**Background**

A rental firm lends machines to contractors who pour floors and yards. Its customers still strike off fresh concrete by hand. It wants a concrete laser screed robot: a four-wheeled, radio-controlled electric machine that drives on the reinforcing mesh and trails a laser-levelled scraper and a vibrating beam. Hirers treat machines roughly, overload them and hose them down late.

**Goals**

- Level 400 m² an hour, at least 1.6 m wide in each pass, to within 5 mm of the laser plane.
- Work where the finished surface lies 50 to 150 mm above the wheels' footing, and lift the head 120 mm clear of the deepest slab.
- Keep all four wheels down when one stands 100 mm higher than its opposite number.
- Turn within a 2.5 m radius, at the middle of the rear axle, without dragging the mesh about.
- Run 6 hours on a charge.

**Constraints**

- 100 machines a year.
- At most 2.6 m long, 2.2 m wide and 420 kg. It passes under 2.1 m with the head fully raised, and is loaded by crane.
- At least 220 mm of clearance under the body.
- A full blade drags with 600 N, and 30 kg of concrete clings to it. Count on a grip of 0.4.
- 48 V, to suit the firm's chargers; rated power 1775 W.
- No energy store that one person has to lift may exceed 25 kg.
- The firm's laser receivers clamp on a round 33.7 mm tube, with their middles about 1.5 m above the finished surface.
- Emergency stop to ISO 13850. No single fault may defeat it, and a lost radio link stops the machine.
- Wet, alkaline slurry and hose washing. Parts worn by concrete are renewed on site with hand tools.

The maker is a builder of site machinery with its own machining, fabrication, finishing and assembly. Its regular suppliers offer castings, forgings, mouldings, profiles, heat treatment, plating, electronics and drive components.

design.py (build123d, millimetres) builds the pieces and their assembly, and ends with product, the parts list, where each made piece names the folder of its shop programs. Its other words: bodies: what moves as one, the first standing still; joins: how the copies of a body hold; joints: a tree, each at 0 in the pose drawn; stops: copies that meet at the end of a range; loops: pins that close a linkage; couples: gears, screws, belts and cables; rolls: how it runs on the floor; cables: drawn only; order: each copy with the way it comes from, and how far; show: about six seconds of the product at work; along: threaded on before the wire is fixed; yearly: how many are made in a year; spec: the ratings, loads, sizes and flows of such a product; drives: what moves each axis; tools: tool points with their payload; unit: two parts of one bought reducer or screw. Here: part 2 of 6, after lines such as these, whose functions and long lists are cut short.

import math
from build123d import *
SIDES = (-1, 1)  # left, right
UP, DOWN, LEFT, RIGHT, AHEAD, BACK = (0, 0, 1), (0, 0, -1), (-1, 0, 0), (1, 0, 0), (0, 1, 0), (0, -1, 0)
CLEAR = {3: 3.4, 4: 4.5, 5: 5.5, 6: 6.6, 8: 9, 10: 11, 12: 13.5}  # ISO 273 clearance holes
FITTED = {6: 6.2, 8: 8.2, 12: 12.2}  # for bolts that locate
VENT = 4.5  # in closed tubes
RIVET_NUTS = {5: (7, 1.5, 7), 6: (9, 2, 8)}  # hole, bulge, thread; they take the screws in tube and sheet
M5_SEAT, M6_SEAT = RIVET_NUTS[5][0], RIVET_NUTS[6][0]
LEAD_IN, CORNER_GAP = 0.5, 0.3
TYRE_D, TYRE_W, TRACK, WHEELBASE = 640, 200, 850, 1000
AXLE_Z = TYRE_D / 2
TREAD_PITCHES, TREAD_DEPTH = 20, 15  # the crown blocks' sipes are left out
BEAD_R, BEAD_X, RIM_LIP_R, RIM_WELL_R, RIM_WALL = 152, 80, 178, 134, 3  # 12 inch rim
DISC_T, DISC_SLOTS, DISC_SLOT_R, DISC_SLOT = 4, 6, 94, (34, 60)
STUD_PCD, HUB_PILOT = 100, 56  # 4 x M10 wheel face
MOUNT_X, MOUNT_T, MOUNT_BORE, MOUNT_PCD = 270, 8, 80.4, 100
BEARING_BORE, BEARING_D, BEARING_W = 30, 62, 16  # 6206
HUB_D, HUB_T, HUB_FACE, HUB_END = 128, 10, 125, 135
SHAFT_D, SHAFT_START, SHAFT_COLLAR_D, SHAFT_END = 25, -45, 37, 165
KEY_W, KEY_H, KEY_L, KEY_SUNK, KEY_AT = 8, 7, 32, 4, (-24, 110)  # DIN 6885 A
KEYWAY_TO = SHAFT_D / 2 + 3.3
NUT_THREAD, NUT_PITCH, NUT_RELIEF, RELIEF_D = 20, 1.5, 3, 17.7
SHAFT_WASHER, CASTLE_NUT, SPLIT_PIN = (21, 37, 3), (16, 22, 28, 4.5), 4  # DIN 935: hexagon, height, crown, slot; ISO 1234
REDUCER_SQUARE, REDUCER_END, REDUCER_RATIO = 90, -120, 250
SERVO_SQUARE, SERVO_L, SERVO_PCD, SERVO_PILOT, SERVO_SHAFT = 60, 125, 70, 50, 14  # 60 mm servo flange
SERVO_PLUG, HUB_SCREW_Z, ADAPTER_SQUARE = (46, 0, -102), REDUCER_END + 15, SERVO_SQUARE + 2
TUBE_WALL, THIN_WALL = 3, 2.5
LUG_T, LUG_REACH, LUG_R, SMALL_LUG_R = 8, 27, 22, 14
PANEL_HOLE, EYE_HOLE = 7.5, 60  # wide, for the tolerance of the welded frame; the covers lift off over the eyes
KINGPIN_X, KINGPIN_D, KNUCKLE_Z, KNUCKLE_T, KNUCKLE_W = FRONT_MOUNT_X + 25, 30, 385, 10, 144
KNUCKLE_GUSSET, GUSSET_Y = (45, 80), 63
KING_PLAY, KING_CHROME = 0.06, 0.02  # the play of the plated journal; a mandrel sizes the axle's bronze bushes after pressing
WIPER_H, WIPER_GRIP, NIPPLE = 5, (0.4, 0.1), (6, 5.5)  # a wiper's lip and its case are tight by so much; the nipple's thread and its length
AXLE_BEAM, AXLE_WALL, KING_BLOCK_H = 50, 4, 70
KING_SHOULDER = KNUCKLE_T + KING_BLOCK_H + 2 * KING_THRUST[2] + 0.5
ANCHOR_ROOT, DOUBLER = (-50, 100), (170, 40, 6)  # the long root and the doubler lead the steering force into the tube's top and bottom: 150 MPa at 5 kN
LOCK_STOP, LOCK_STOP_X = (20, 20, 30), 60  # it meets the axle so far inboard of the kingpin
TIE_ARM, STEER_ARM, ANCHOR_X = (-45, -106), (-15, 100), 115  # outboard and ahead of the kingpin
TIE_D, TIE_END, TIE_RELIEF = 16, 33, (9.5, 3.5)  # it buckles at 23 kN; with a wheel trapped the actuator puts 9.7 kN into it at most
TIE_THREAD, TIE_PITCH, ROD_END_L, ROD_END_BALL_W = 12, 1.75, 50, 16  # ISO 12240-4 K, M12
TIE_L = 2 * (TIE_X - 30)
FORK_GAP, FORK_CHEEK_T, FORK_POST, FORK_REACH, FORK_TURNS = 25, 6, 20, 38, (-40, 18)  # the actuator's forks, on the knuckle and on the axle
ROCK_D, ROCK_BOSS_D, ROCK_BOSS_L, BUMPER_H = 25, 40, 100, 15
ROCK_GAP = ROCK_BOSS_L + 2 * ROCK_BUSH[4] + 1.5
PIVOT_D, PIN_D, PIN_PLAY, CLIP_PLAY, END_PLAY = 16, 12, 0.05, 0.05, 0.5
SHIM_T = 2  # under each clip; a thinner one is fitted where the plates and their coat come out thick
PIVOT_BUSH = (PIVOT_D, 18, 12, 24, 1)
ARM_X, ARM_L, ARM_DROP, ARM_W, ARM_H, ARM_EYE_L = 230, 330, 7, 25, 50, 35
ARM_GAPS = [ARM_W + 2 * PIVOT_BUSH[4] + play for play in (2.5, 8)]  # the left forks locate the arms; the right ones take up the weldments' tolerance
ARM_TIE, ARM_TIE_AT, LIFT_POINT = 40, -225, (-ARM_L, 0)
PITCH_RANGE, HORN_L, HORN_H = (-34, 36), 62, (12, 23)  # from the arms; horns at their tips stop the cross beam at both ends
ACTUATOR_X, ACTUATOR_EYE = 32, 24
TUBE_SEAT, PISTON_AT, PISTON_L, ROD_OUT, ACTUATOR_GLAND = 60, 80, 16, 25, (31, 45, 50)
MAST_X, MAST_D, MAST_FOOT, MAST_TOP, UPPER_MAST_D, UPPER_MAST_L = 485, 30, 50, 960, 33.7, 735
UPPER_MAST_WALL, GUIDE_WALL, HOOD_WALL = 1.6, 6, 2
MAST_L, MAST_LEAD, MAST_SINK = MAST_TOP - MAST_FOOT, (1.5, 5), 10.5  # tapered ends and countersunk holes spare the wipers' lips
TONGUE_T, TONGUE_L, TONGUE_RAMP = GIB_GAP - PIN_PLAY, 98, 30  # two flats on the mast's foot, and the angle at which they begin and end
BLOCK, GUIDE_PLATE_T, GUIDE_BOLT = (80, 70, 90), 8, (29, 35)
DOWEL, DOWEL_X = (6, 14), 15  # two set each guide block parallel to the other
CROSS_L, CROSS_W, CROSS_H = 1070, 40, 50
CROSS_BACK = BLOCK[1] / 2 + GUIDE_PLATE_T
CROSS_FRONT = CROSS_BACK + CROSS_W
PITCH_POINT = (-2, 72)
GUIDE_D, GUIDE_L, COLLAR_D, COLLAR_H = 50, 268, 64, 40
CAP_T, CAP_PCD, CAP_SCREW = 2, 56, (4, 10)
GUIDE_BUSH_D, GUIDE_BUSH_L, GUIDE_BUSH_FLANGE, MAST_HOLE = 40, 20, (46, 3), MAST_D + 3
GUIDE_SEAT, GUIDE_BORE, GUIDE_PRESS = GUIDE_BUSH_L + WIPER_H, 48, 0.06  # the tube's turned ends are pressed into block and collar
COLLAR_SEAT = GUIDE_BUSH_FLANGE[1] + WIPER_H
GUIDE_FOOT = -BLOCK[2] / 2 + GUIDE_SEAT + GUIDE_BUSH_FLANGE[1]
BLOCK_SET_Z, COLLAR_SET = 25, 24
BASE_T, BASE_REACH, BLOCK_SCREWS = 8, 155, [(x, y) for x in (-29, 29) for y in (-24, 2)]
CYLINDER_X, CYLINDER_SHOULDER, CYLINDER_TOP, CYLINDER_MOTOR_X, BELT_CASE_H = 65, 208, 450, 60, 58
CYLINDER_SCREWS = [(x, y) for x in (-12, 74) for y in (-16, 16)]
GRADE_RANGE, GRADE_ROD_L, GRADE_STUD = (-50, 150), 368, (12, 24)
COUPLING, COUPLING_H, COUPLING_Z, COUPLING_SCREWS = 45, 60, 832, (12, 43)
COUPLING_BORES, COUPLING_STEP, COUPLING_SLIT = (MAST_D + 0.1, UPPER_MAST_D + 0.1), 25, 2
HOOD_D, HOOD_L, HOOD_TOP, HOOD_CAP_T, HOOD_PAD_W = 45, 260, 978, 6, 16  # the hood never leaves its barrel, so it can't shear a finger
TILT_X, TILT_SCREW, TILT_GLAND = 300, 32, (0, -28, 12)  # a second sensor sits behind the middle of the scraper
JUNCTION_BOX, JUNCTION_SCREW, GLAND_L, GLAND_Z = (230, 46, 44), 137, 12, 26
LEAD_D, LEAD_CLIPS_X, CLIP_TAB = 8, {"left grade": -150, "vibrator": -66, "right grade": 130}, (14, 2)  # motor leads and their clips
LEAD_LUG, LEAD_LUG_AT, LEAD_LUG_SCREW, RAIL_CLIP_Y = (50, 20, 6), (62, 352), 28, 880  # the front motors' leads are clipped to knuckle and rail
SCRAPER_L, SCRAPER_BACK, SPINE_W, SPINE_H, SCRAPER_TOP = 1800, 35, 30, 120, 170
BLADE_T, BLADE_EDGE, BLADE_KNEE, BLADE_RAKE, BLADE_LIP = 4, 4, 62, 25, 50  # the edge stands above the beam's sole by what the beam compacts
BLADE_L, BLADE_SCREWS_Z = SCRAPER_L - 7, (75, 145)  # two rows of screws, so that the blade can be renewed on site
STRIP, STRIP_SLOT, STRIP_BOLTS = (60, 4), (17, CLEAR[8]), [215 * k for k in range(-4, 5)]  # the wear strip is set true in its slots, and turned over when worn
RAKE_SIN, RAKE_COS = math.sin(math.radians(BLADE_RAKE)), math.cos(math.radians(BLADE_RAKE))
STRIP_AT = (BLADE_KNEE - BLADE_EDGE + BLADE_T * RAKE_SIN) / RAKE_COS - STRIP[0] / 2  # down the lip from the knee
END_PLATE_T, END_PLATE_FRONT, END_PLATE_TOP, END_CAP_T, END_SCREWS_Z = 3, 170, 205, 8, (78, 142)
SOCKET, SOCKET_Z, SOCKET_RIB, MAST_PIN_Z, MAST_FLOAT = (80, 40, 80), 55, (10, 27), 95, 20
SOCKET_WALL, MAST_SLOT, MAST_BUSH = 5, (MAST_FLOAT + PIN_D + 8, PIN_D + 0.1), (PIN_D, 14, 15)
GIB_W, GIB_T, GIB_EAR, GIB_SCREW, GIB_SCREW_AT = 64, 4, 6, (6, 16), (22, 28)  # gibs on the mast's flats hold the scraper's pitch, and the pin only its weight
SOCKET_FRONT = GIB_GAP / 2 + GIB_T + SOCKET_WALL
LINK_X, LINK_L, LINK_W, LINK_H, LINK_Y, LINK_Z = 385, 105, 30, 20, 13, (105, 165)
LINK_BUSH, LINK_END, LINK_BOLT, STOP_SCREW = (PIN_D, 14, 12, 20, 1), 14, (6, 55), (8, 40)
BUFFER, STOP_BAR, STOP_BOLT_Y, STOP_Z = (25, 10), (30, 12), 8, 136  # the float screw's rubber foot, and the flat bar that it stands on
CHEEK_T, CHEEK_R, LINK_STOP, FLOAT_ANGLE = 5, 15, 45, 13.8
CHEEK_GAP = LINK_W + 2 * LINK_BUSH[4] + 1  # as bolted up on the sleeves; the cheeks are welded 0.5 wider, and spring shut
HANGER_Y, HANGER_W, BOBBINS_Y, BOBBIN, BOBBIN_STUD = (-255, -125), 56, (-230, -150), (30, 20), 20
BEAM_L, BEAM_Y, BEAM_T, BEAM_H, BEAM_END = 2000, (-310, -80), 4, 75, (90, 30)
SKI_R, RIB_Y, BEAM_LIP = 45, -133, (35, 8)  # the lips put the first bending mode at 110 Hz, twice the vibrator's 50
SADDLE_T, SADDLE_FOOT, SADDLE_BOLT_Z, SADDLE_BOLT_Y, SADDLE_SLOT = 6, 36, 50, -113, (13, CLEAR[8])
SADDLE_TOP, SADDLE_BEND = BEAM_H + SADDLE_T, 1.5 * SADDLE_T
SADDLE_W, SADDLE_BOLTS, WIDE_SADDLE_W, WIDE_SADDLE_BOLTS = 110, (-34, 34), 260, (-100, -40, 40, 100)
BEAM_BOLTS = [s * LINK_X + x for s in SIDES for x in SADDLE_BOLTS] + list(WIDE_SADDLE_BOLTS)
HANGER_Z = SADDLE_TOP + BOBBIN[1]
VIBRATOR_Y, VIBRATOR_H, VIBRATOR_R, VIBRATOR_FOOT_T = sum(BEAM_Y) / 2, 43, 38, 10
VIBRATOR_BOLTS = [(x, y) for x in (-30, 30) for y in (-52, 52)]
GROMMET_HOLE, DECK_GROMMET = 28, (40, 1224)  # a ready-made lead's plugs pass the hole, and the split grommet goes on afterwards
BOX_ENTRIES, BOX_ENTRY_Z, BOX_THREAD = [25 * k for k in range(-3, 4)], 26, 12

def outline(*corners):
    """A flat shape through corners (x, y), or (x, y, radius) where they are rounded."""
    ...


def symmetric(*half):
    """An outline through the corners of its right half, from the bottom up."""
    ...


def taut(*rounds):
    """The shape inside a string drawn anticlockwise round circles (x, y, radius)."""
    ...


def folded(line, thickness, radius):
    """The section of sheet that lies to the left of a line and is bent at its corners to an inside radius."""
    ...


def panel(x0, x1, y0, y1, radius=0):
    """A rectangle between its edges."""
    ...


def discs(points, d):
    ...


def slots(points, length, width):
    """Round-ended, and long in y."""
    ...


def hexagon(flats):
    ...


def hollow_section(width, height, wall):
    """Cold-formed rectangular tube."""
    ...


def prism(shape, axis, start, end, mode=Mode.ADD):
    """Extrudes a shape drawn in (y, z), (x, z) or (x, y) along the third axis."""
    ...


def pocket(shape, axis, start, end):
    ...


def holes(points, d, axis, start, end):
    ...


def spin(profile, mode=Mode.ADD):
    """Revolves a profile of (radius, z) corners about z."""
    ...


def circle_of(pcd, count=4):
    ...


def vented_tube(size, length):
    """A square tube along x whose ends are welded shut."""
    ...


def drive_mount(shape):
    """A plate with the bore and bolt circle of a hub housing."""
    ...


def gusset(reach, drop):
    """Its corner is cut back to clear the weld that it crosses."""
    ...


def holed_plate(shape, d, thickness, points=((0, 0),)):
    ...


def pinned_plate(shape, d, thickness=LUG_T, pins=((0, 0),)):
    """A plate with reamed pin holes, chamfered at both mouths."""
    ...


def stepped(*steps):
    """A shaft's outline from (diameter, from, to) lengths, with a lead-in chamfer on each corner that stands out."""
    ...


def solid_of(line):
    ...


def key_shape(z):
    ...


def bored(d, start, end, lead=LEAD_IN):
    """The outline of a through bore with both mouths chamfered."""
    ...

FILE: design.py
def make_steering_anchor():
    """Its inboard edge is cut back for the actuator's gearbox."""
    root, (inner, outer), r = AXLE_BEAM / 2 + DOUBLER[2] - STEER_ARM[1], ANCHOR_ROOT, SMALL_LUG_R + 1
    shape = outline((inner, root), (outer, root), (outer, root + 4), (r / 2, r, r), (-r, r, r), (-r, root + 28, 25), (inner, root + 4))
    return pinned_plate(shape, PIN_D, KNUCKLE_T)


def make_fork_cheek():
    """With its post it makes a fork of the steering arm and of the anchor."""
    return pinned_plate(taut((0, 0, SMALL_LUG_R), (0, -FORK_REACH, 18)), PIN_D, FORK_CHEEK_T)


def make_fork_post():
    with BuildPart() as post:
        Box(FORK_POST, FORK_POST, FORK_GAP, align=(Align.CENTER, Align.CENTER, Align.MIN))
    return post.part


def make_lock_stop():
    """Stands on the knuckle arm. At the inner wheel's full lock it meets the back of the axle, as the actuator's end switches lie far beyond."""
    with BuildPart() as stop:
        Box(*LOCK_STOP, align=(Align.CENTER, Align.CENTER, Align.MIN))
    return stop.part


def make_knuckle_plate():
    half, top = KNUCKLE_W / 2, KNUCKLE_Z - AXLE_Z
    return drive_mount(outline((-half, -66, 45), (half, -66, 45), (half, top), (-half, top)))


def make_knuckle_arm():
    """The knuckle's top, with the Ackermann arm behind the kingpin and the actuator's arm ahead of it."""
    with BuildPart() as arm:
        add(pinned_plate(taut((*TIE_ARM, 16), (20, -68, 10), (20, 68, 10), (*STEER_ARM, 18), (-34, 72, 10)), PIN_D, KNUCKLE_T, [STEER_ARM]))
        Hole(KINGPIN_D / 2)
        with Locations(TIE_ARM):
            Hole(FITTED[12] / 2)
    return arm.part


def make_knuckle_gusset():
    return gusset(*KNUCKLE_GUSSET)


def make_lead_lug():
    """Stands inboard from the knuckle plate, behind the reducer, for the clip of the motor's lead."""
    length, width, thickness = LEAD_LUG
    return holed_plate(outline((0, -width / 2), (length, -width / 2, 4), (length, width / 2, 4), (0, width / 2)), 5, thickness, [(LEAD_LUG_SCREW, 0)])


JOURNAL_R = (KINGPIN_D - KING_PLAY) / 2 - KING_CHROME  # it ends in a long taper, for the seals' lips
KINGPIN_LINE = [*stepped((38, -4, 0)), (JOURNAL_R, 0), (JOURNAL_R, KING_SHOULDER - 2), (JOURNAL_R - 0.8, KING_SHOULDER),
                (NUT_THREAD / 2, KING_SHOULDER), *stepped((NUT_THREAD, KING_SHOULDER, KING_SHOULDER + 32))[2:]]


def make_kingpin():
    with BuildPart() as pin:
        spin(solid_of(KINGPIN_LINE))
        holes([(0, 0)], NUT_THREAD + 1, "z", KING_SHOULDER, KING_SHOULDER + NUT_RELIEF)
        prism(discs([(0, 0)], RELIEF_D), "z", KING_SHOULDER, KING_SHOULDER + NUT_RELIEF)
    return pin.part


TIE_SHOULDER = TIE_L / 2 - TIE_END
TIE_LINE = stepped((TIE_THREAD, -TIE_L / 2, -TIE_SHOULDER), (TIE_D, -TIE_SHOULDER, TIE_SHOULDER), (TIE_THREAD, TIE_SHOULDER, TIE_L / 2))


def make_tie_rod():
    d, width = TIE_RELIEF
    with BuildPart() as rod:
        spin(solid_of(TIE_LINE))
        for start in (-TIE_SHOULDER - width, TIE_SHOULDER):
            spin([(d / 2, start), (TIE_D, start), (TIE_D, start + width), (d / 2, start + width)], Mode.SUBTRACT)
    return rod.part


# ---- Pins: the head bears on z = 0, and a clip sits past the grip: DIN 6799, or DIN 471 on the rock pin

CLIPS = {ROCK_D: (23.9, 31, 1.2), PIVOT_D: (12, 23, 1.3), PIN_D: (9, 18.5, 1.1)}  # groove, outside, thickness
SHIMS = {ROCK_D: 35, PIVOT_D: 22, PIN_D: 18}  # DIN 988, outside
ROCK_PIN, ARM_PIN, LONG_ARM_PIN, CLEVIS_PIN = [(d, gap + 2 * LUG_T + SHIM_T + END_PLAY) for d, gap in ((ROCK_D, ROCK_GAP), (PIVOT_D, ARM_GAPS[0]), (PIVOT_D, ARM_GAPS[1]), (PIN_D, FORK_GAP))]


def pin_line(d, grip):
    return stepped((d - PIN_PLAY, -grip - 5, 0), (d + 6, 0, 4))


def headed_pin(d, grip):
    groove, _, clip = CLIPS[d]
    with BuildPart() as pin:
        spin(solid_of(pin_line(d, grip)))
        spin([(groove / 2, -grip), (d, -grip), (d, -grip - clip - CLIP_PLAY), (groove / 2, -grip - clip - CLIP_PLAY)], Mode.SUBTRACT)
    return pin.part


def make_rock_pin():
    return headed_pin(*ROCK_PIN)


def make_arm_pin():
    return headed_pin(*ARM_PIN)


def make_long_arm_pin():
    return headed_pin(*LONG_ARM_PIN)


def make_clevis_pin():
    return headed_pin(*CLEVIS_PIN)


# ---- Arm frame and cross beam

def make_arm_tube():
    with BuildPart() as arm:
        prism(hollow_section(ARM_W, ARM_H, THIN_WALL), "y", ARM_EYE_L - ARM_L, -ARM_EYE_L)
        holes([(0, -ARM_L / 2)], VENT, "z", -ARM_H, 0)
    return arm.part


def make_arm_eye():
    return pinned_plate(taut((0, 0, LUG_R), (ARM_EYE_L, -ARM_H / 2, 0), (ARM_EYE_L, ARM_H / 2, 0)), PIVOT_BUSH[1], ARM_W)


def horn(pitch, side):
    """The corners of a horn from its heel to its root: it lies on the cross beam's top (side 1) or bottom at that pitch."""
    face = CROSS_H / 2
    corners = [(5, face + HORN_H[1], 10), (HORN_L, face + HORN_H[0], 5), (HORN_L, face, 2), (LUG_REACH - 3, face, 2)]
    return [(*tuple(Vector(-reach, side * height).rotate(Axis.Z, pitch - ARM_DROP))[:2], radius) for reach, height, radius in corners]


def make_stop_eye():
    """The arm's eye at the cross beam. If one actuator runs without the other, its horns end the move before the blade meets the tyres."""
    low, high = PITCH_RANGE
    nose = Vector(-(LUG_REACH - 3) / math.cos(math.radians(high - low) / 2), 0).rotate(Axis.Z, (low + high) / 2 - ARM_DROP)
    shape = outline((ARM_EYE_L, ARM_H / 2), *horn(low, 1), (nose.X, nose.Y, LUG_REACH - 3), *horn(high, -1)[::-1], (ARM_EYE_L, -ARM_H / 2))
    return pinned_plate(shape, PIVOT_BUSH[1], ARM_W)


def make_arm_tie():
    return vented_tube(ARM_TIE, 2 * ARM_X - ARM_W)


def make_lift_lug():
    """Its back dips under the actuator's tube."""
    root, half, r = ARM_TIE_AT - LIFT_POINT[0] - ARM_TIE / 2, ARM_TIE / 2 - 2, SMALL_LUG_R
    return pinned_plate(outline((-r, r + 6, r - 2), (-r, -r, r - 2), (root / 2, -2 * r - 4, 30), (root, -half), (root, half), (root / 2, 0, 20)), PIN_D)


def make_cross_beam():
    with BuildPart() as beam:
        prism(hollow_section(CROSS_W, CROSS_H, TUBE_WALL), "x", -CROSS_L / 2, CROSS_L / 2)
        holes([(TILT_X + s * TILT_SCREW, 0) for s in SIDES], M5_SEAT, "z", 0, CROSS_H)
        holes([(x + math.copysign(CLIP_TAB[0], x), 0) for x in LEAD_CLIPS_X.values()], M5_SEAT, "z", 0, CROSS_H)
        holes([(s * JUNCTION_SCREW, 0) for s in SIDES], M5_SEAT, "y", -CROSS_W, 0)
    return beam.part


def make_pitch_lever():
    y, top = PITCH_POINT[0], CROSS_H / 2 - PITCH_POINT[1]
    return pinned_plate(taut((0, 0, SMALL_LUG_R), (CROSS_BACK + 2 - y, top, 0), (CROSS_FRONT - 4 - y, top, 0), (CROSS_FRONT - 4 - y, top + 10, 0)), PIN_D)


GUIDE_BOLTS = [(x * GUIDE_BOLT[0], z * GUIDE_BOLT[1]) for x in SIDES for z in SIDES]
DOWELS = [(s * DOWEL_X, s * GUIDE_BOLT[1]) for s in SIDES]


def make_guide_plate(thickness=GUIDE_PLATE_T):
    x, z = BLOCK[0] / 2 + 3, BLOCK[2] / 2 + 3
    with BuildPart() as plate:
        add(holed_plate(panel(-x, x, -z, z, 5), CLEAR[8], thickness, GUIDE_BOLTS))
        holes(DOWELS, DOWEL[0], "z", 0, thickness)
    return plate.part


# ---- Mast guides and masts

def make_guide_block():
    width, depth, height = BLOCK
    with BuildPart() as block:
        Box(width, depth, height)
        spin(solid_of(bored(GUIDE_BUSH_D, -height / 2, height / 2)), Mode.SUBTRACT)
        spin(solid_of([(GUIDE_BORE / 2, GUIDE_SEAT - height / 2), *bored(GUIDE_BORE, 0, height / 2)[2:]]), Mode.SUBTRACT)
        holes(GUIDE_BOLTS, 8, "y", depth / 2 - 14, depth / 2)
        holes(GUIDE_BOLTS, 6.8, "y", depth / 2 - 18, depth / 2)
        holes(DOWELS, DOWEL[0], "y", depth / 2 - DOWEL[1] + GUIDE_PLATE_T - 2, depth / 2)
        holes(BLOCK_SCREWS, 6, "z", -height / 2, 12 - height / 2)
        holes(BLOCK_SCREWS, 5, "z", -height / 2, 15 - height / 2)
        holes([(0, BLOCK_SET_Z)], 6, "y", -depth / 2, 0)
    return block.part


def round_tube(d, wall, length, cross_holes=()):
    """A tube standing on z = 0, with cross holes (axis, height, diameter)."""
    with BuildPart() as tube:
        with BuildSketch():
            Circle(d / 2)
            Circle(d / 2 - wall, mode=Mode.SUBTRACT)
        extrude(amount=length)
        for axis, z, size in cross_holes:
            holes([(0, z)], size, axis, -d, d)
    return tube.part


GUIDE_END_R, GUIDE_SHOULDERS = (GUIDE_BORE + GUIDE_PRESS) / 2, (BLOCK[2] / 2 - GUIDE_FOOT, GUIDE_L + COLLAR_SEAT - COLLAR_H)
GUIDE_OUTSIDE = [(GUIDE_END_R - LEAD_IN, 0), (GUIDE_END_R, 2), (GUIDE_END_R, GUIDE_SHOULDERS[0]), *[(GUIDE_D / 2, z) for z in GUIDE_SHOULDERS],
                 (GUIDE_END_R, GUIDE_SHOULDERS[1]), (GUIDE_END_R, GUIDE_L - 2), (GUIDE_END_R - LEAD_IN, GUIDE_L)]
GUIDE_INSIDE = [*[(GUIDE_D / 2 - GUIDE_WALL, z) for z in (0, GUIDE_L - GUIDE_BUSH_L - 1)], (GUIDE_BUSH_D / 2, GUIDE_L - GUIDE_BUSH_L - 1), *bored(GUIDE_BUSH_D, 0, GUIDE_L)[2:]]


def make_guide_tube():
    """Both ends are pressed home to their shoulders. The upper bush sits in the tube itself, so the collar carries only the wiper."""
    with BuildPart() as tube:
        spin(GUIDE_OUTSIDE + GUIDE_INSIDE[::-1])
    return tube.part


COLLAR_OUTSIDE = stepped((COLLAR_D, -COLLAR_H, 0))
COLLAR_INSIDE = [*bored(GUIDE_BORE, -COLLAR_H, 0)[:2], (GUIDE_BORE / 2, -WIPER_H), *bored(GUIDE_BUSH_D, -WIPER_H, 0)]


def make_guide_collar():
    with BuildPart() as collar:
        spin(COLLAR_OUTSIDE + COLLAR_INSIDE[::-1])
        holes([(0, -COLLAR_SET)], 6, "y", -COLLAR_D, 0)
        holes(circle_of(CAP_PCD), CAP_SCREW[0], "z", -CAP_SCREW[1], 0)
        holes(circle_of(CAP_PCD), 3.3, "z", -CAP_SCREW[1] - 3, 0)
    return collar.part


def make_wiper_cap():
    """Shuts the upper wiper into the collar."""
    with BuildPart() as cap:
        add(holed_plate(discs([(0, 0)], COLLAR_D), CLEAR[CAP_SCREW[0]], CAP_T, circle_of(CAP_PCD)))
        Hole(MAST_HOLE / 2)
    return cap.part


GUIDE_BUSH_OUTSIDE = stepped((GUIDE_BUSH_D - 0.05, -GUIDE_BUSH_L, 0), (GUIDE_BUSH_FLANGE[0], 0, GUIDE_BUSH_FLANGE[1]))
GUIDE_BUSH_INSIDE = bored(MAST_D + 0.2, -GUIDE_BUSH_L, GUIDE_BUSH_FLANGE[1])


def make_guide_bush():
    with BuildPart() as bush:
        spin(GUIDE_BUSH_OUTSIDE + GUIDE_BUSH_INSIDE[::-1])
    return bush.part


def make_cylinder_base():
    """Screwed under the guide block; turned over, it serves the other side."""
    with BuildPart() as base:
        extrude(panel(-BLOCK[0] / 2, BASE_REACH, -BLOCK[1] / 2, BLOCK[1] / 2 - 1, 6), BASE_T)
        Hole(MAST_HOLE / 2)
        with Locations(*BLOCK_SCREWS, *[(CYLINDER_X + x, y) for x, y in CYLINDER_SCREWS]):
            Hole(CLEAR[6] / 2)
    return base.part


MAST_LINE = [(MAST_D / 2 - MAST_LEAD[0], 0), (MAST_D / 2, MAST_LEAD[1]), (MAST_D / 2, MAST_L - MAST_LEAD[1]), (MAST_D / 2 - MAST_LEAD[0], MAST_L)]
TONGUE_RUN = 1 / math.tan(math.radians(TONGUE_RAMP))
TONGUE_LINE = [(TONGUE_T / 2 - MAST_LEAD[0], 0), (TONGUE_T / 2, MAST_LEAD[0] * TONGUE_RUN), (TONGUE_T / 2, TONGUE_L), (MAST_D, TONGUE_L + (MAST_D - TONGUE_T / 2) * TONGUE_RUN)]  # one flat, in (y, z)


def make_lower_mast():
    """Solid piston rod steel: a blade that snags stalls the wheels before it bends"""
    with BuildPart() as mast:
        spin(solid_of(MAST_LINE))
        for s in SIDES:
            pocket(outline(*[(s * y, z) for y, z in (*TONGUE_LINE, (MAST_D, 0))]), "x", -MAST_D, MAST_D)
            with Locations(*[Location((s * MAST_D / 2, 0, COUPLING_Z + z - MAST_FOOT), (0, 90 * s, 0)) for z in COUPLING_SCREWS]):
                CounterSinkHole(FITTED[8] / 2, MAST_SINK / 2, MAST_D, 90)
        holes([(0, MAST_PIN_Z - MAST_FOOT)], MAST_BUSH[1], "y", -MAST_D, MAST_D)
        chamfer([e for e in mast.edges().filter_by(GeomType.CIRCLE) if math.isclose(e.radius, MAST_BUSH[1] / 2)], LEAD_IN)
    return mast.part


def make_upper_mast():
    return round_tube(UPPER_MAST_D, UPPER_MAST_WALL, UPPER_MAST_L, [("x", COUPLING_SCREWS[1] - COUPLING_STEP, FITTED[8])])


def make_mast_coupling():
    """A slit clamp: the hood's two screws draw it shut, one on the lower mast and one on the upper, which stands on its step."""
    lower, upper = COUPLING_BORES
    with BuildPart() as coupling:
        Box(COUPLING, COUPLING, COUPLING_H, align=(Align.CENTER, Align.CENTER, Align.MIN))
        spin(solid_of([*bored(lower, 0, COUPLING_H)[:2], (lower / 2, COUPLING_STEP), (upper / 2, COUPLING_STEP), *bored(upper, 0, COUPLING_H)[2:]]), Mode.SUBTRACT)
        holes([(0, z) for z in COUPLING_SCREWS], FITTED[8], "x", -COUPLING, COUPLING)
        pocket(panel(-COUPLING_SLIT / 2, COUPLING_SLIT / 2, 0, COUPLING), "z", 0, COUPLING_H)
    return coupling.part


def make_rod_hood():
    return round_tube(HOOD_D, HOOD_WALL, HOOD_L)


def make_hood_cap():
    """The grade rod's stud finds its own place in the wide hole before its nut is tightened."""
    return holed_plate(discs([(0, 0)], HOOD_D), CLEAR[GRADE_STUD[0]], HOOD_CAP_T)


HOOD_PAD_L = CYLINDER_X - COUPLING / 2 - HOOD_D / 2


def make_hood_pad():
    with BuildPart() as pad:
        Box(HOOD_PAD_L, HOOD_PAD_W, COUPLING_H, align=(Align.MIN, Align.CENTER, Align.MIN))
        holes([(0, z) for z in COUPLING_SCREWS], 8, "x", 0, HOOD_PAD_L)
    return pad.part


# ---- Scraper

SPINE_X = SCRAPER_L / 2 - END_PLATE_T - END_CAP_T
SPINE_FRONT, SPINE_FOOT = SCRAPER_BACK + SPINE_W, SCRAPER_TOP - SPINE_H
BLADE_HOLES = [(x, z) for x in STRIP_BOLTS for z in BLADE_SCREWS_Z]


def make_scraper_spine():
    with BuildPart() as spine:
        prism(hollow_section(SPINE_W, SPINE_H, THIN_WALL), "x", -SPINE_X, SPINE_X)
        holes([(s * TILT_SCREW, 0) for s in SIDES], M5_SEAT, "y", -SPINE_W, 0)
        holes([(x, z - SCRAPER_TOP + SPINE_H / 2) for x, z in BLADE_HOLES], M6_SEAT, "y", 0, SPINE_W)
    return spine.part


LIP = Plane((0, 0, BLADE_KNEE), x_dir=RIGHT, z_dir=(0, RAKE_COS, RAKE_SIN))  # the back of the blade's raked lip; y runs down it


def make_blade():
    edge = (BLADE_LIP * RAKE_SIN, BLADE_KNEE - BLADE_LIP * RAKE_COS)
    with BuildPart() as blade:
        prism(folded([(0, SCRAPER_TOP + 6), (0, BLADE_KNEE), edge], BLADE_T, BLADE_T), "x", -BLADE_L / 2, BLADE_L / 2)
        holes(BLADE_HOLES, PANEL_HOLE, "y", 0, BLADE_T)
        extrude(LIP * discs([(x, STRIP_AT) for x in STRIP_BOLTS], CLEAR[8]), 2 * BLADE_T, both=True, mode=Mode.SUBTRACT)
    return blade.part


def make_wear_strip():
    width, thickness = STRIP
    with BuildPart() as strip:
        extrude(panel(-BLADE_L / 2, BLADE_L / 2, -width / 2, width / 2, 2), thickness)
        pocket(slots([(x, 0) for x in STRIP_BOLTS], *STRIP_SLOT), "z", 0, thickness)
    return strip.part


END_SCREWS = [(SCRAPER_BACK + SPINE_W / 2, z) for z in END_SCREWS_Z]


def make_end_cap():
    return holed_plate(panel(SCRAPER_BACK, SPINE_FRONT, SPINE_FOOT, SCRAPER_TOP, 4), 8, END_CAP_T, END_SCREWS)


def make_end_plate():
    return holed_plate(outline((SCRAPER_BACK, SPINE_FOOT, 4), (SPINE_FRONT - 2, SPINE_FOOT, 4), (SPINE_FRONT + 4, 16, 10), (SPINE_FRONT + 16, BLADE_EDGE, 10), (END_PLATE_FRONT, BLADE_EDGE, 6),
                                (END_PLATE_FRONT, END_PLATE_TOP, 6), (SPINE_FRONT + 22, END_PLATE_TOP, 6), (SPINE_FRONT - 4, SCRAPER_TOP, 4), (SCRAPER_BACK, SCRAPER_TOP, 4)), CLEAR[8], END_PLATE_T, END_SCREWS)


GIB_SCREW_HOLES = [(x * GIB_SCREW_AT[0], SOCKET[2] / 2 + z * GIB_SCREW_AT[1]) for x in SIDES for z in SIDES]


def socket_tube():
    """The screws in its rear wall set the gibs against the mast, and take up their wear."""
    with BuildPart() as socket:
        prism(hollow_section(*SOCKET[:2], SOCKET_WALL), "z", 0, SOCKET[2])
        holes(GIB_SCREW_HOLES, GIB_SCREW[0], "y", -SOCKET[1], 0)
    return socket.part


def make_pinned_socket():
    with BuildPart() as socket:
        add(socket_tube())
        holes([(0, MAST_PIN_Z - SOCKET_Z)], PIN_D, "y", -SOCKET[1], SOCKET[1])
    return socket.part


def make_slotted_socket():
    """The right mast's pin floats in the slot when the blade rolls"""
    with BuildPart() as socket:
        add(socket_tube())
        with BuildSketch(Plane.XZ):
            with Locations((0, MAST_PIN_Z - SOCKET_Z)):
                SlotOverall(*MAST_SLOT)
        extrude(amount=SOCKET[1], both=True, mode=Mode.SUBTRACT)
    return socket.part


def make_socket_gib():
    """Hangs in the socket by its ears; the mast's pin passes through it freely."""
    half, top = GIB_W / 2, SOCKET[2]
    with BuildPart() as gib:
        extrude(symmetric((half, 0, 3), (half, top), (half + GIB_EAR, top, 1), (half + GIB_EAR, top + GIB_EAR, 2)), GIB_T)
        with BuildSketch():
            with Locations((0, MAST_PIN_Z - SOCKET_Z)):
                SlotOverall(MAST_SLOT[0] + 6, MAST_SLOT[1] + 0.5)
        extrude(amount=GIB_T, mode=Mode.SUBTRACT)
    return gib.part


def make_socket_rib():
    with BuildPart() as rib:
        Box(SOCKET_RIB[0], SCRAPER_BACK - SOCKET_FRONT, SOCKET[2], align=(Align.CENTER, Align.MIN, Align.MIN))
    return rib.part


STOP_BOLTS = [(LINK_Y - LINK_STOP + s * STOP_BOLT_Y, STOP_Z) for s in SIDES]


def make_scraper_cheek():
    lower, upper = [(LINK_Y, z) for z in LINK_Z]
    shape = taut((*lower, CHEEK_R), (SCRAPER_BACK, LINK_Z[0] - 25, 0), (SCRAPER_BACK, SCRAPER_TOP - 4, 0), (*upper, CHEEK_R), (*STOP_BOLTS[0], CHEEK_R))
    return holed_plate(shape, FITTED[LINK_BOLT[0]], CHEEK_T, [lower, upper, *STOP_BOLTS])


def make_stop_bar():
    """Bolted between the cheeks: the float screw stands on it, and the lower link meets it at the top of the float"""
    with BuildPart() as bar:
        Box(CHEEK_GAP, *STOP_BAR)
        holes([(s * STOP_BOLT_Y, 0) for s in SIDES], FITTED[LINK_BOLT[0]], "x", -CHEEK_GAP, CHEEK_GAP)
    return bar.part


# ---- Vibrating beam

def make_beam_link():
    with BuildPart() as link:
        prism(panel(-LINK_W / 2, LINK_W / 2, -LINK_H / 2, LINK_H / 2), "y", -LINK_L - LINK_END, LINK_END)
        holes([(0, 0), (-LINK_L, 0)], LINK_BUSH[1], "x", -LINK_W, LINK_W)
        chamfer(link.edges().filter_by(GeomType.CIRCLE), LEAD_IN)
    return link.part


def make_stop_link():
    """The upper link. Its screw rests on the stop bar and sets the sole's depth, so the beam can't sink below the grade"""
    with BuildPart() as link:
        add(make_beam_link())
        holes([(0, -LINK_STOP)], STOP_SCREW[0], "z", -LINK_H, LINK_H)
    return link.part


SLEEVE_R = (PIN_D - PIN_PLAY) / 2
SLEEVE_LINE = [(SLEEVE_R - LEAD_IN, 0), (SLEEVE_R, LEAD_IN), (SLEEVE_R, CHEEK_GAP - LEAD_IN), (SLEEVE_R - LEAD_IN, CHEEK_GAP)]


def make_link_sleeve():
    """Clamped between the cheeks, so that only the bushes wear"""
    with BuildPart() as sleeve:
        spin(solid_of(SLEEVE_LINE))
        Hole(FITTED[LINK_BOLT[0]] / 2)
    return sleeve.part


def make_hanger_cheek():
    y, foot, low, top = LINK_Y - LINK_L, HANGER_Z + CHEEK_T, LINK_Z[0] - CHEEK_R, LINK_Z[1] + CHEEK_R
    shape = outline((HANGER_Y[0], foot), (y - CHEEK_R, foot, 4), (y - CHEEK_R, low, 10), (y + CHEEK_R, low, 12), (y + CHEEK_R, top, CHEEK_R), (y - 36, top, CHEEK_R), (HANGER_Y[0], foot + 16, 4))
    return holed_plate(shape, FITTED[LINK_BOLT[0]], CHEEK_T, [(y, z) for z in LINK_Z])


def make_hanger_foot():
    return holed_plate(panel(-HANGER_W / 2, HANGER_W / 2, *HANGER_Y, 4), CLEAR[8], CHEEK_T, [(0, y) for y in BOBBINS_Y])


def beam_section():
    """An open pan: a sole with a ski nose, and a rear wall and a rib that each end in a thick lip."""
    (rear, front), (lip, thick), t = BEAM_Y, BEAM_LIP, BEAM_T
    under, tip = BEAM_H - thick, SKI_R + t
    return outline((rear, 0, 6), (front, 0, SKI_R), (front, tip, 1.5), (front - t, tip, 1.5), (front - t, t, SKI_R - t),
                   (RIB_Y + t, t, 3), (RIB_Y + t, under, 3), (RIB_Y + lip, under, 2), (RIB_Y + lip, BEAM_H, 2), (RIB_Y, BEAM_H, 2), (RIB_Y, t, 3),
                   (rear + t, t, 3), (rear + t, under, 3), (rear + lip, under, 2), (rear + lip, BEAM_H, 2), (rear, BEAM_H, SADDLE_BEND + 1))

def make_beam():
    """Its sole closes the surface; wall and rib step down at the ends."""
    rear, half = BEAM_Y[0], BEAM_L / 2
    with BuildPart() as beam:
        prism(beam_section(), "x", -half, half)
        for s in SIDES:
            pocket(panel(*sorted((s * (half - BEAM_END[0]), s * half)), BEAM_END[1], BEAM_H), "y", rear, RIB_Y + BEAM_LIP[0])
        holes([(x, SADDLE_BOLT_Z) for x in BEAM_BOLTS], CLEAR[8], "y", rear, rear + BEAM_T)
        holes([(x, SADDLE_BOLT_Y) for x in BEAM_BOLTS], CLEAR[8], "z", BEAM_H - BEAM_LIP[1], BEAM_H)
    return beam.part


def saddle(width, bolts, seats):
    """Lies on the beam's two lips. Its leg behind the rear wall locates it, and slots at the rib take up the tolerance."""
    rear, front = BEAM_Y[0] - SADDLE_T, RIB_Y + BEAM_LIP[0]
    with BuildPart() as bridge:
        prism(folded([(front, SADDLE_TOP), (rear, SADDLE_TOP), (rear, SADDLE_FOOT)], SADDLE_T, SADDLE_BEND), "x", -width / 2, width / 2)
        holes([(x, SADDLE_BOLT_Z) for x in bolts], CLEAR[8], "y", rear, BEAM_Y[0])
        pocket(slots([(x, SADDLE_BOLT_Y) for x in bolts], *SADDLE_SLOT), "z", BEAM_H, SADDLE_TOP)
        holes(seats, CLEAR[8], "z", BEAM_H, SADDLE_TOP)
    return bridge.part


def make_hanger_saddle():
    return saddle(SADDLE_W, SADDLE_BOLTS, [(0, y) for y in BOBBINS_Y])


def make_vibrator_saddle():
    return saddle(WIDE_SADDLE_W, WIDE_SADDLE_BOLTS, [(x, VIBRATOR_Y + y) for x, y in VIBRATOR_BOLTS])


# ---- Standard parts

CAP_HEADS = {4: (7, 3), 5: (8.5, 4), 6: (10, 5), 8: (13, 6), 10: (16, 8), 12: (18, 10)}  # ISO 4762: head, key
BUTTON_HEADS = {3: (5.7, 1.65, 2), 4: (7.6, 2.2, 2.5), 5: (9.5, 2.75, 3), 6: (10.5, 3.3, 4), 8: (14, 4.4, 5)}  # ISO 7380: head, height, key
NUTS = {5: (8, 4.7, 6.2), 6: (10, 5.2, 7), 8: (13, 6.8, 9.2), 10: (16, 8, 20), 12: (18, 10.8, 14.4), 20: (30, 18, 24)}  # flats, hexagon, height
PLUG_GRIP = 0.4  # how far the ribs of a tube plug stand over its bore


def shank(d, length):
    return [(0, -length), (d / 2 - 0.6, -length), (d / 2, 0.6 - length), (d / 2, 0)]


def cap_screw(d, length):
    head, key = CAP_HEADS[d]
    with BuildPart() as screw:
        spin([*shank(d, length), (head / 2, 0), (head / 2, 0.9 * d), (head / 2 - 0.08 * d, d), (0, d)])
        pocket(hexagon(key), "z", 0.45 * d, d)
    return screw.part


def button_screw(d, length):
    head, height, key = BUTTON_HEADS[d]
    with BuildPart() as screw:
        spin([*shank(d, length), (head / 2, 0), (head / 2, 0.15 * height), (0.4 * head, 0.65 * height), (0.62 * key, height), (0, height)])
        pocket(hexagon(key), "z", 0.4 * height, height)
    return screw.part


def plain_rod(d, length, top=0):
    """A dowel or a threaded rod, with its upper end at that height."""
    with BuildPart() as rod:
        spin(solid_of([(d / 2 - 0.6, top - length), (d / 2, top - length + 0.6), (d / 2, top - 0.6), (d / 2 - 0.6, top)]))
    return rod.part


def sealing_plug(d, head, height, key=0):
    """A screw plug or vent with its seal under the head."""
    with BuildPart() as plug:
        spin([*shank(d, 8), (head / 2, 0), (head / 2, height - 0.5), (head / 2 - 0.5, height), (0, height)])
        if key:
            pocket(hexagon(key), "z", -1, height)
    return plug.part


def cable_gland():
    with BuildPart() as body:
        spin([(0, -8), (BOX_THREAD / 2, -8), (BOX_THREAD / 2, 5.5), (8.35, 5.5), (8.35, 16), (7.95, 17), (6, 22), (0, 22)])
        prism(hexagon(15), "z", 0, 3.5)
        Hole(3.5)
    return body.part


def lead_clip():
    """Its loop lies along y, and its tab points to +x."""
    (reach, thickness), r = CLIP_TAB, LEAD_D / 2
    with BuildPart() as clip:
        prism(discs([(0, r + thickness)], LEAD_D + 2 * thickness), "y", -6, 6)
        prism(panel(0, reach + 6, -6, 6), "z", 0, thickness)
        holes([(0, r + thickness)], LEAD_D, "y", -6, 6)
        holes([(reach, 0)], CLEAR[5], "z", 0, thickness)
    return clip.part


def set_screw(d, length):
    with BuildPart() as screw:
        spin([*shank(d, length), (0, 0)])
        pocket(hexagon(d / 2), "z", -0.5 * d, 0)
    return screw.part


def plain_nut(d, flats, height):
    with BuildPart() as nut:
        extrude(hexagon(flats), height)
        Hole(d / 2)
    return nut.part


def lock_nut(d):
    flats, body, height = NUTS[d]
    with BuildPart() as nut:
        extrude(hexagon(flats), body)
        spin([(0, body), (0.47 * flats, body), (0.4 * flats, height), (0, height)])
        Hole(d / 2)
    return nut.part


def castle_nut():
    body, height, crown, slot = CASTLE_NUT
    with BuildPart() as nut:
        extrude(hexagon(NUTS[NUT_THREAD][0]), body)
        prism(discs([(0, 0)], crown), "z", body, height)
        Hole(NUT_THREAD / 2)
        for turn in (30, 90, 150):
            pocket(Rot(0, 0, turn) * panel(-crown, crown, -slot / 2, slot / 2), "z", body, height)
    return nut.part


def split_pin():
    """As set: it lies along x, with its eye at +x and its legs bent round the nut's crown."""
    half, r = CASTLE_NUT[2] / 2, SPLIT_PIN / 2 - 0.15
    with BuildPart() as pin:
        prism(discs([(0, 0)], 2 * (half + r)), "z", -1.5, 1.5)
        Hole(half)
        prism(outline((0, 0), (-2 * half, 1.3 * half), (-2 * half, -1.3 * half)), "z", -r, r, Mode.INTERSECT)
        prism(discs([(0, 0)], 2 * r), "x", -half - 1, half + 1)
        prism(discs([(half + 3, 0)], 4 * r), "z", -1.5, 1.5)
        holes([(half + 3, 0)], 2 * r, "z", -r, r)
    return pin.part


def grease_nipple():
    with BuildPart() as nipple:
        spin([*shank(*NIPPLE), (3, 3), (2.2, 4.5), (3.25, 6.5), (2.2, 9.5), (0, 9.5)])
        prism(hexagon(7), "z", 0, 3)
        Hole(1)
    return nipple.part


def dome_nut():
    flats, body, height = NUTS[10]
    with BuildPart() as nut:
        extrude(hexagon(flats), body)
        spin([(0, body), (7.6, body), (7.6, height, 7.4), (0, height)])
        holes([(0, 0)], 10, "z", 0, 12)
    return nut.part


def ring(bore, outside, height):
    with BuildPart() as part:
        spin([(bore / 2, 0), (outside / 2, 0), (outside / 2, height), (bore / 2, height)])
    return part.part


def rivet_nut(d, wall):
    """As set: flush with z = 0, bulged behind the wall, and threaded beyond."""
    hole, bulge, threaded = RIVET_NUTS[d]
    r, back, end = hole / 2, -wall - bulge, -wall - bulge - threaded
    with BuildPart() as nut:  # its small sunk head is left out
        spin([(d / 2 + 0.4, 0), (d / 2 + 0.4, back), (d / 2, back), (d / 2, end), (r - 0.4, end), (r, end + 1), (r, back), (1.35 * r, back), (1.35 * r, -wall), (r, -wall), (r, 0)])
    return nut.part


def shim(d):
    return ring(d + 0.1, SHIMS[d], SHIM_T)


def e_clip(d):
    """Open toward +x."""
    groove, outside, thickness = CLIPS[d]
    with BuildPart() as clip:
        add(ring(groove, outside, thickness))
        pocket(panel(0, outside, -0.43 * groove, 0.43 * groove), "z", 0, thickness)
    return clip.part


def circlip(bore, outside, thickness, gap):
    with BuildPart() as clip:
        add(ring(bore, outside, thickness))
        pocket(panel(0, outside, -gap / 2, gap / 2), "z", 0, thickness)
    return clip.part


def flanged_bush(bore, outside, length, flange, thickness):
    """The flange lies on z = 0, the sleeve goes down; it is sold oversize for an H7 seat."""
    outside += 0.06
    with BuildPart() as bush:
        spin([(bore / 2, thickness - length), (outside / 2 - 0.3, thickness - length), (outside / 2, thickness - length + 0.8), (outside / 2, 0), (flange / 2, 0), (flange / 2, thickness), (bore / 2, thickness)])
    return bush.part


def plain_bush(bore, outside, length):
    """Stands on z = 0; it is sold oversize for an H7 seat."""
    r = outside / 2 + 0.03
    with BuildPart() as bush:
        spin([(r - 0.3, 0), (r, 0.8), (r, length - 0.8), (r - 0.3, length), *bored(bore, 0, length, 0.3)[::-1]])
    return bush.part


def wiper(rod, seat):
    """Its heel stands on z = 0, and its lip leans outward."""
    lip, case, heel = (rod - WIPER_GRIP[0]) / 2, (seat + WIPER_GRIP[1]) / 2, rod / 2 + 0.8
    with BuildPart() as seal:
        spin([(heel, 0), (case - 0.3, 0), (case, 0.6), (case, WIPER_H), (case - 1.5, WIPER_H), (case - 1.5, 2), (heel + 1, 2), (lip + 0.8, WIPER_H - 0.3), (lip, WIPER_H - 0.3), (lip, WIPER_H - 1.3), (heel, 1.5)])
    return seal.part


def lip_seal(bore, outside, height):
    with BuildPart() as seal:
        spin([(outside / 2, 0), (outside / 2, height), (bore / 2, height), (bore / 2, 0.3 * height), (bore / 2 + 1.2, 0.3 * height), (bore / 2 + 1.2, height - 1.5), (outside / 2 - 1.5, height - 1.5), (outside / 2 - 1.5, 0)])
    return seal.part


def parallel_key():
    with BuildPart() as key:
        prism(key_shape(0), "x", 0, KEY_H)
    return key.part


def eye_bolt():
    with BuildPart() as bolt:
        spin([*shank(12, 20.5), (15, 0), (15, 4), (10, 11), (0, 11)])
        with Locations(Location((0, 0, 28), (90, 0, 0))):
            Torus(21, 6)
    return bolt.part


def rubber_mount(d, height, thread, lower, upper=0):
    """A rubber bobbin on z = 0 with a stud below and, if it isn't a bumper, one above."""
    with BuildPart() as mount:
        spin([*shank(thread, lower), (d / 2, 0), (d / 2, height), *([(thread / 2, height), (thread / 2, height + upper)] if upper else []), (0, height + upper)])
    return mount.part


def float_screw():
    """Its bonded rubber foot stands on z = 0."""
    (d, length), (foot, height) = STOP_SCREW, BUFFER
    with BuildPart() as screw:
        spin(solid_of([(foot / 2, 0), (foot / 2, height), (d / 2, height), (d / 2, height + length - 0.6), (d / 2 - 0.6, height + length)]))
        pocket(hexagon(d / 2), "z", height + length - d / 2, height + length)
    return screw.part


def grommet(sheet):
    r = GROMMET_HOLE / 2
    with BuildPart() as part:
        spin([(LEAD_D / 2, -2), (r + 3, -2), (r + 3, 0), (r, 0), (r, sheet), (r + 3, sheet), (r + 3, sheet + 2), (LEAD_D / 2, sheet + 2)])
    return part.part


def tube_plug(width, height, radius, wall):
    """A hollow plug for a tube of that section; its skirt is slit, and its three thin ribs bend back in the bore."""
    inset = lambda k: discs([(0, 0)], width - 2 * k) if radius == width / 2 else panel(k - width / 2, width / 2 - k, k - height / 2, height / 2 - k, max(radius - k, 1))
    with BuildPart() as plug:
        prism(inset(0), "z", 0, 1.5)
        prism(inset(wall + 1.5), "z", -12, 0)
        for z in (-4, -7.5, -11):
            prism(inset(wall - PLUG_GRIP), "z", z, z + 0.8)
        pocket(inset(wall + 3), "z", -12, 0)
        for turn in (0, 90):
            pocket(Rot(0, 0, turn) * panel(-1, 1, -height, height), "z", -12, 0)
    return plug.part


def round_plug(d, wall):
    return tube_plug(d, d, d / 2, wall)


def rod_end():
    """The ball's seat is at the origin, the shank runs along +x."""
    with BuildPart() as end:
        Cylinder(16, 12)
        prism(discs([(0, 0)], 18), "x", 14, ROD_END_L)
        Sphere(11.15, mode=Mode.SUBTRACT)
        holes([(0, 0)], TIE_THREAD, "x", ROD_END_L - 24, ROD_END_L)
    return end.part


def rod_end_ball():
    with BuildPart() as ball:
        Sphere(11.1)
        Box(30, 30, ROD_END_BALL_W, mode=Mode.INTERSECT)
        Hole(TIE_THREAD / 2)
    return ball.part


# ---- Bought units: outsides and mounting faces, and only a plain core for what turns or slides in them

def tyre():
    """All-terrain tyre: staggered chevron blocks on the crown, hollowed shoulder lugs with a crescent or a boss below each in turn, and a rib that guards the rim."""
    r, w, floor, step = TYRE_D / 2, TYRE_W / 2, TYRE_D / 2 - TREAD_DEPTH, 360 / TREAD_PITCHES
    whole = lambda half: half + [(c[0], -c[1], *c[2:]) for c in half[::-1]]
    with BuildPart() as tread:
        for block in ([(-13, -6), (-33, 18), (-15, 46), (19, 46), (3, 20), (21, -6)], [(-21, 56), (-31, 78), (-21, w + 5), (35, w + 5), (29, 78), (35, 56)]):
            prism(outline(*block), "x", 230, r + 5)
        prism(outline(*whole([(256, w - 20), (256, w), (r - 26, w), (r - 9, w - 16), (r - 1, 50)])), "y", -w, w, Mode.INTERSECT)
        pocket(outline((268, -2), (286, -10), (286, 24), (268, 16)), "z", w - 3, w)
    with BuildSketch() as ribs:
        crescent = outline((266, -34), (267, -26), (250, -22), (246, 7), (248, 35), (263, 41), (262, 49), (241, 40), (236, 7), (243, -27))
        boss = Rot(0, 0, step) * outline((232, -14), (250, -6), (250, 20), (232, 28))
        with PolarLocations(0, TREAD_PITCHES // 2):
            add([crescent, boss])
    with BuildPart() as part:
        spin(whole([(BEAD_R, BEAD_X), (RIM_LIP_R + 1, BEAD_X), (RIM_LIP_R + 6, w - 5), (RIM_LIP_R + 12, w - 5), (RIM_LIP_R + 15, w - 8), (225, w - 1, 90), (floor - 11, w - 14, 28), (floor, 25)]))
        with PolarLocations(0, TREAD_PITCHES, start_angle=0):
            add([tread.part, Rot(0, 0, step / 2) * mirror(tread.part, Plane.XY, mode=Mode.PRIVATE)])
        prism(ribs.sketch, "z", w - 14, w)
        prism(Rot(0, 0, step / 2) * ribs.sketch, "z", -w, 14 - w)
        spin(whole([(BEAD_R - 1, BEAD_X - 12), (RIM_LIP_R + 4, BEAD_X - 12), (225, w - 12), (floor - 40, w - 20), (floor - 20, w - 40), (floor - 10, 25)]), Mode.SUBTRACT)
    return part.part


def rim():
    """Deep-dished steel rim, with the valve in the flank of its well; z runs outward from the tyre's middle."""
    disc = MOUNT_X + HUB_FACE - TRACK / 2
    line = [(RIM_LIP_R, BEAD_X + 9), (RIM_LIP_R - 5, BEAD_X), (BEAD_R, BEAD_X), (BEAD_R, 42), (RIM_WELL_R + RIM_WALL, 22), (RIM_WELL_R + RIM_WALL, -42), (BEAD_R, -58), (BEAD_R, -BEAD_X), (RIM_LIP_R - 5, -BEAD_X), (RIM_LIP_R, -BEAD_X - 9)]
    with BuildPart() as part:
        revolve(Plane.XZ * folded(line[::-1], RIM_WALL, 0.5), Axis.Z)
        with BuildSketch(Plane.XY.offset(disc)):
            Circle(RIM_WELL_R + 1)
            Circle(HUB_PILOT / 2, mode=Mode.SUBTRACT)
            with Locations(*circle_of(STUD_PCD)):
                Circle(CLEAR[10] / 2, mode=Mode.SUBTRACT)
            with PolarLocations(DISC_SLOT_R, DISC_SLOTS):
                RectangleRounded(*DISC_SLOT, 13, mode=Mode.SUBTRACT)
        extrude(amount=DISC_T)
        flank = Plane((0, (BEAD_R + RIM_WELL_R) / 2, 33), z_dir=(0, -4, 3))
        for d, length in ((15, 7), (10, 20), (8, 33)):
            extrude(flank * discs([(0, 0)], d), length)
    return part.part


def square(size, radius):
    return panel(-size / 2, size / 2, -size / 2, size / 2, radius)


def seam(size, radius, z):
    """The joint line round a square case."""
    pocket(square(size + 2, radius) - square(size - 2, radius - 1), "z", z, z + 1)


def reducer_case():
    with BuildPart() as case:
        prism(square(REDUCER_SQUARE, 6), "z", -MOUNT_T - 14, -MOUNT_T)
        spin([(0, REDUCER_END + 22), (38, REDUCER_END + 22), (43, REDUCER_END + 27), (43, -MOUNT_T), (BEARING_D / 2 - 0.02, -MOUNT_T), (BEARING_D / 2 - 0.02, -4), (BEARING_D / 2 - 1, -3), (0, -3)])
        prism(square(ADAPTER_SQUARE, 5), "z", REDUCER_END, REDUCER_END + 22)
        spin(solid_of([(SERVO_PILOT / 2, REDUCER_END), (SERVO_PILOT / 2, REDUCER_END + 4), (15.3, REDUCER_END + 4), (15.3, -80), (34.3, -80), (34.3, -30), (20.3, -30), (20.3, 0)]), Mode.SUBTRACT)
        holes(circle_of(MOUNT_PCD), 8, "z", -MOUNT_T - 14, -MOUNT_T)
        holes(circle_of(SERVO_PCD), 5, "z", REDUCER_END, REDUCER_END + 12)
        holes([(0, HUB_SCREW_Z)], 8, "x", 0, REDUCER_SQUARE)
    return case.part


def reducer_output():
    """The planet carriers, with the hollow keyed shaft."""
    with BuildPart() as carrier:
        spin([(0, -52), (8.3, -52), (8.3, -79.7), (34, -79.7), (34, -30.3), (20, -30.3), (20, -4), (SHAFT_D / 2 + 0.5, -4), (SHAFT_D / 2, -4.5), (SHAFT_D / 2, SHAFT_START - 2), (0, SHAFT_START - 2)])
        pocket(panel(0, KEYWAY_TO, -KEY_W / 2, KEY_W / 2), "z", SHAFT_START, 0)
    return carrier.part


def reducer_input():
    """The first sun, with a keyed hub for the motor's shaft."""
    with BuildPart() as hub:
        spin([(SERVO_SHAFT / 2, REDUCER_END + 6), (15, REDUCER_END + 6), (15, -80.3), (8, -80.3), (8, -53), (0, -53), (0, REDUCER_END + 32), (SERVO_SHAFT / 2, REDUCER_END + 32)])
        pocket(panel(-SERVO_SHAFT / 2 - 2.3, 0, -2.5, 2.5), "z", REDUCER_END, REDUCER_END + 30)
        holes([(0, HUB_SCREW_Z)], 5, "x", 0, 15)
    return hub.part


def servo_case():
    """z = 0 is the flange; behind the stator sit the brake and the encoder."""
    with BuildPart() as case:
        prism(square(SERVO_SQUARE, 4), "z", -SERVO_L, 0)
        holes(circle_of(SERVO_PCD), 11, "z", -SERVO_L, -7)
        for x, y in circle_of(SERVO_PCD):
            pocket(panel(*sorted((x * 0.85, x * 2)), *sorted((y * 0.85, y * 2))), "z", -SERVO_L, -7)
        holes(circle_of(SERVO_PCD), CLEAR[5], "z", -7, 0)
        prism(discs([(0, 0)], SERVO_PILOT - 0.04), "z", 0, 3)
        prism(discs([SERVO_PLUG[1:]], 20), "x", 0, SERVO_PLUG[0])
        spin(solid_of([(5.3, -112), (5.3, -70), (15.5, -70), (15.5, -16), (SERVO_SHAFT / 2 + 0.1, -16), (SERVO_SHAFT / 2 + 0.1, 3)]), Mode.SUBTRACT)
    return case.part


def servo_rotor():
    with BuildPart() as rotor:
        spin(solid_of([(5, -111), (5, -69.7), (15, -69.7), (15, -16.3), (SERVO_SHAFT / 2, -16.3), (SERVO_SHAFT / 2, 30)]))
        prism(panel(-SERVO_SHAFT / 2 - 2, 0, -2.5, 2.5), "z", 7, 27)  # its 5 x 5 key
    return rotor.part


def actuator_gearbox():
    """The tail eye is at the origin, its pin along x; the rod leaves along z and the motor lies on +y."""
    with BuildPart() as box:
        prism(taut((0, 0, SMALL_LUG_R - 1), (SMALL_LUG_R - 1, 24, 0), (1 - SMALL_LUG_R, 24, 0)), "x", -ACTUATOR_EYE / 2, ACTUATOR_EYE / 2)
        prism(outline((-26, 24, 5), (50, 24, 8), (78, 36, 8), (78, 78, 3), (-26, 78, 3)), "x", -26, 26)
        with Locations((0, 51, 78)):
            Cylinder(24, 75, align=(Align.CENTER, Align.CENTER, Align.MIN))
        fillet(box.edges().group_by(Axis.Z)[-1], 5)
        prism(discs([ACTUATOR_GLAND[1:]], 16), "x", -ACTUATOR_GLAND[0], ACTUATOR_GLAND[0])  # cable gland and breather
        prism(discs([(-18, 32), (-18, 70), (70, 44), (70, 70)], 7), "x", -27.5, 27.5)  # the covers' screw heads
        pocket(square(44, 11), "z", TUBE_SEAT, 78)
        holes([(0, 0)], PIN_D + 0.05, "x", -ACTUATOR_EYE, ACTUATOR_EYE)
    return box.part


def actuator_tube(closed, stroke):
    with BuildPart() as tube:
        prism(square(44, 11), "z", TUBE_SEAT, closed - ROD_OUT)
        holes([(-23, 0), (23, 0), (0, 23), (0, -23)], 6, "z", 78, closed - ROD_OUT - 8)
        seam(44, 11, closed - ROD_OUT - 8)
        holes([(0, 0)], 32.4, "z", PISTON_AT, PISTON_AT + PISTON_L + stroke)
        holes([(0, 0)], ACTUATOR_EYE + 0.2, "z", PISTON_AT, closed)
    return tube.part
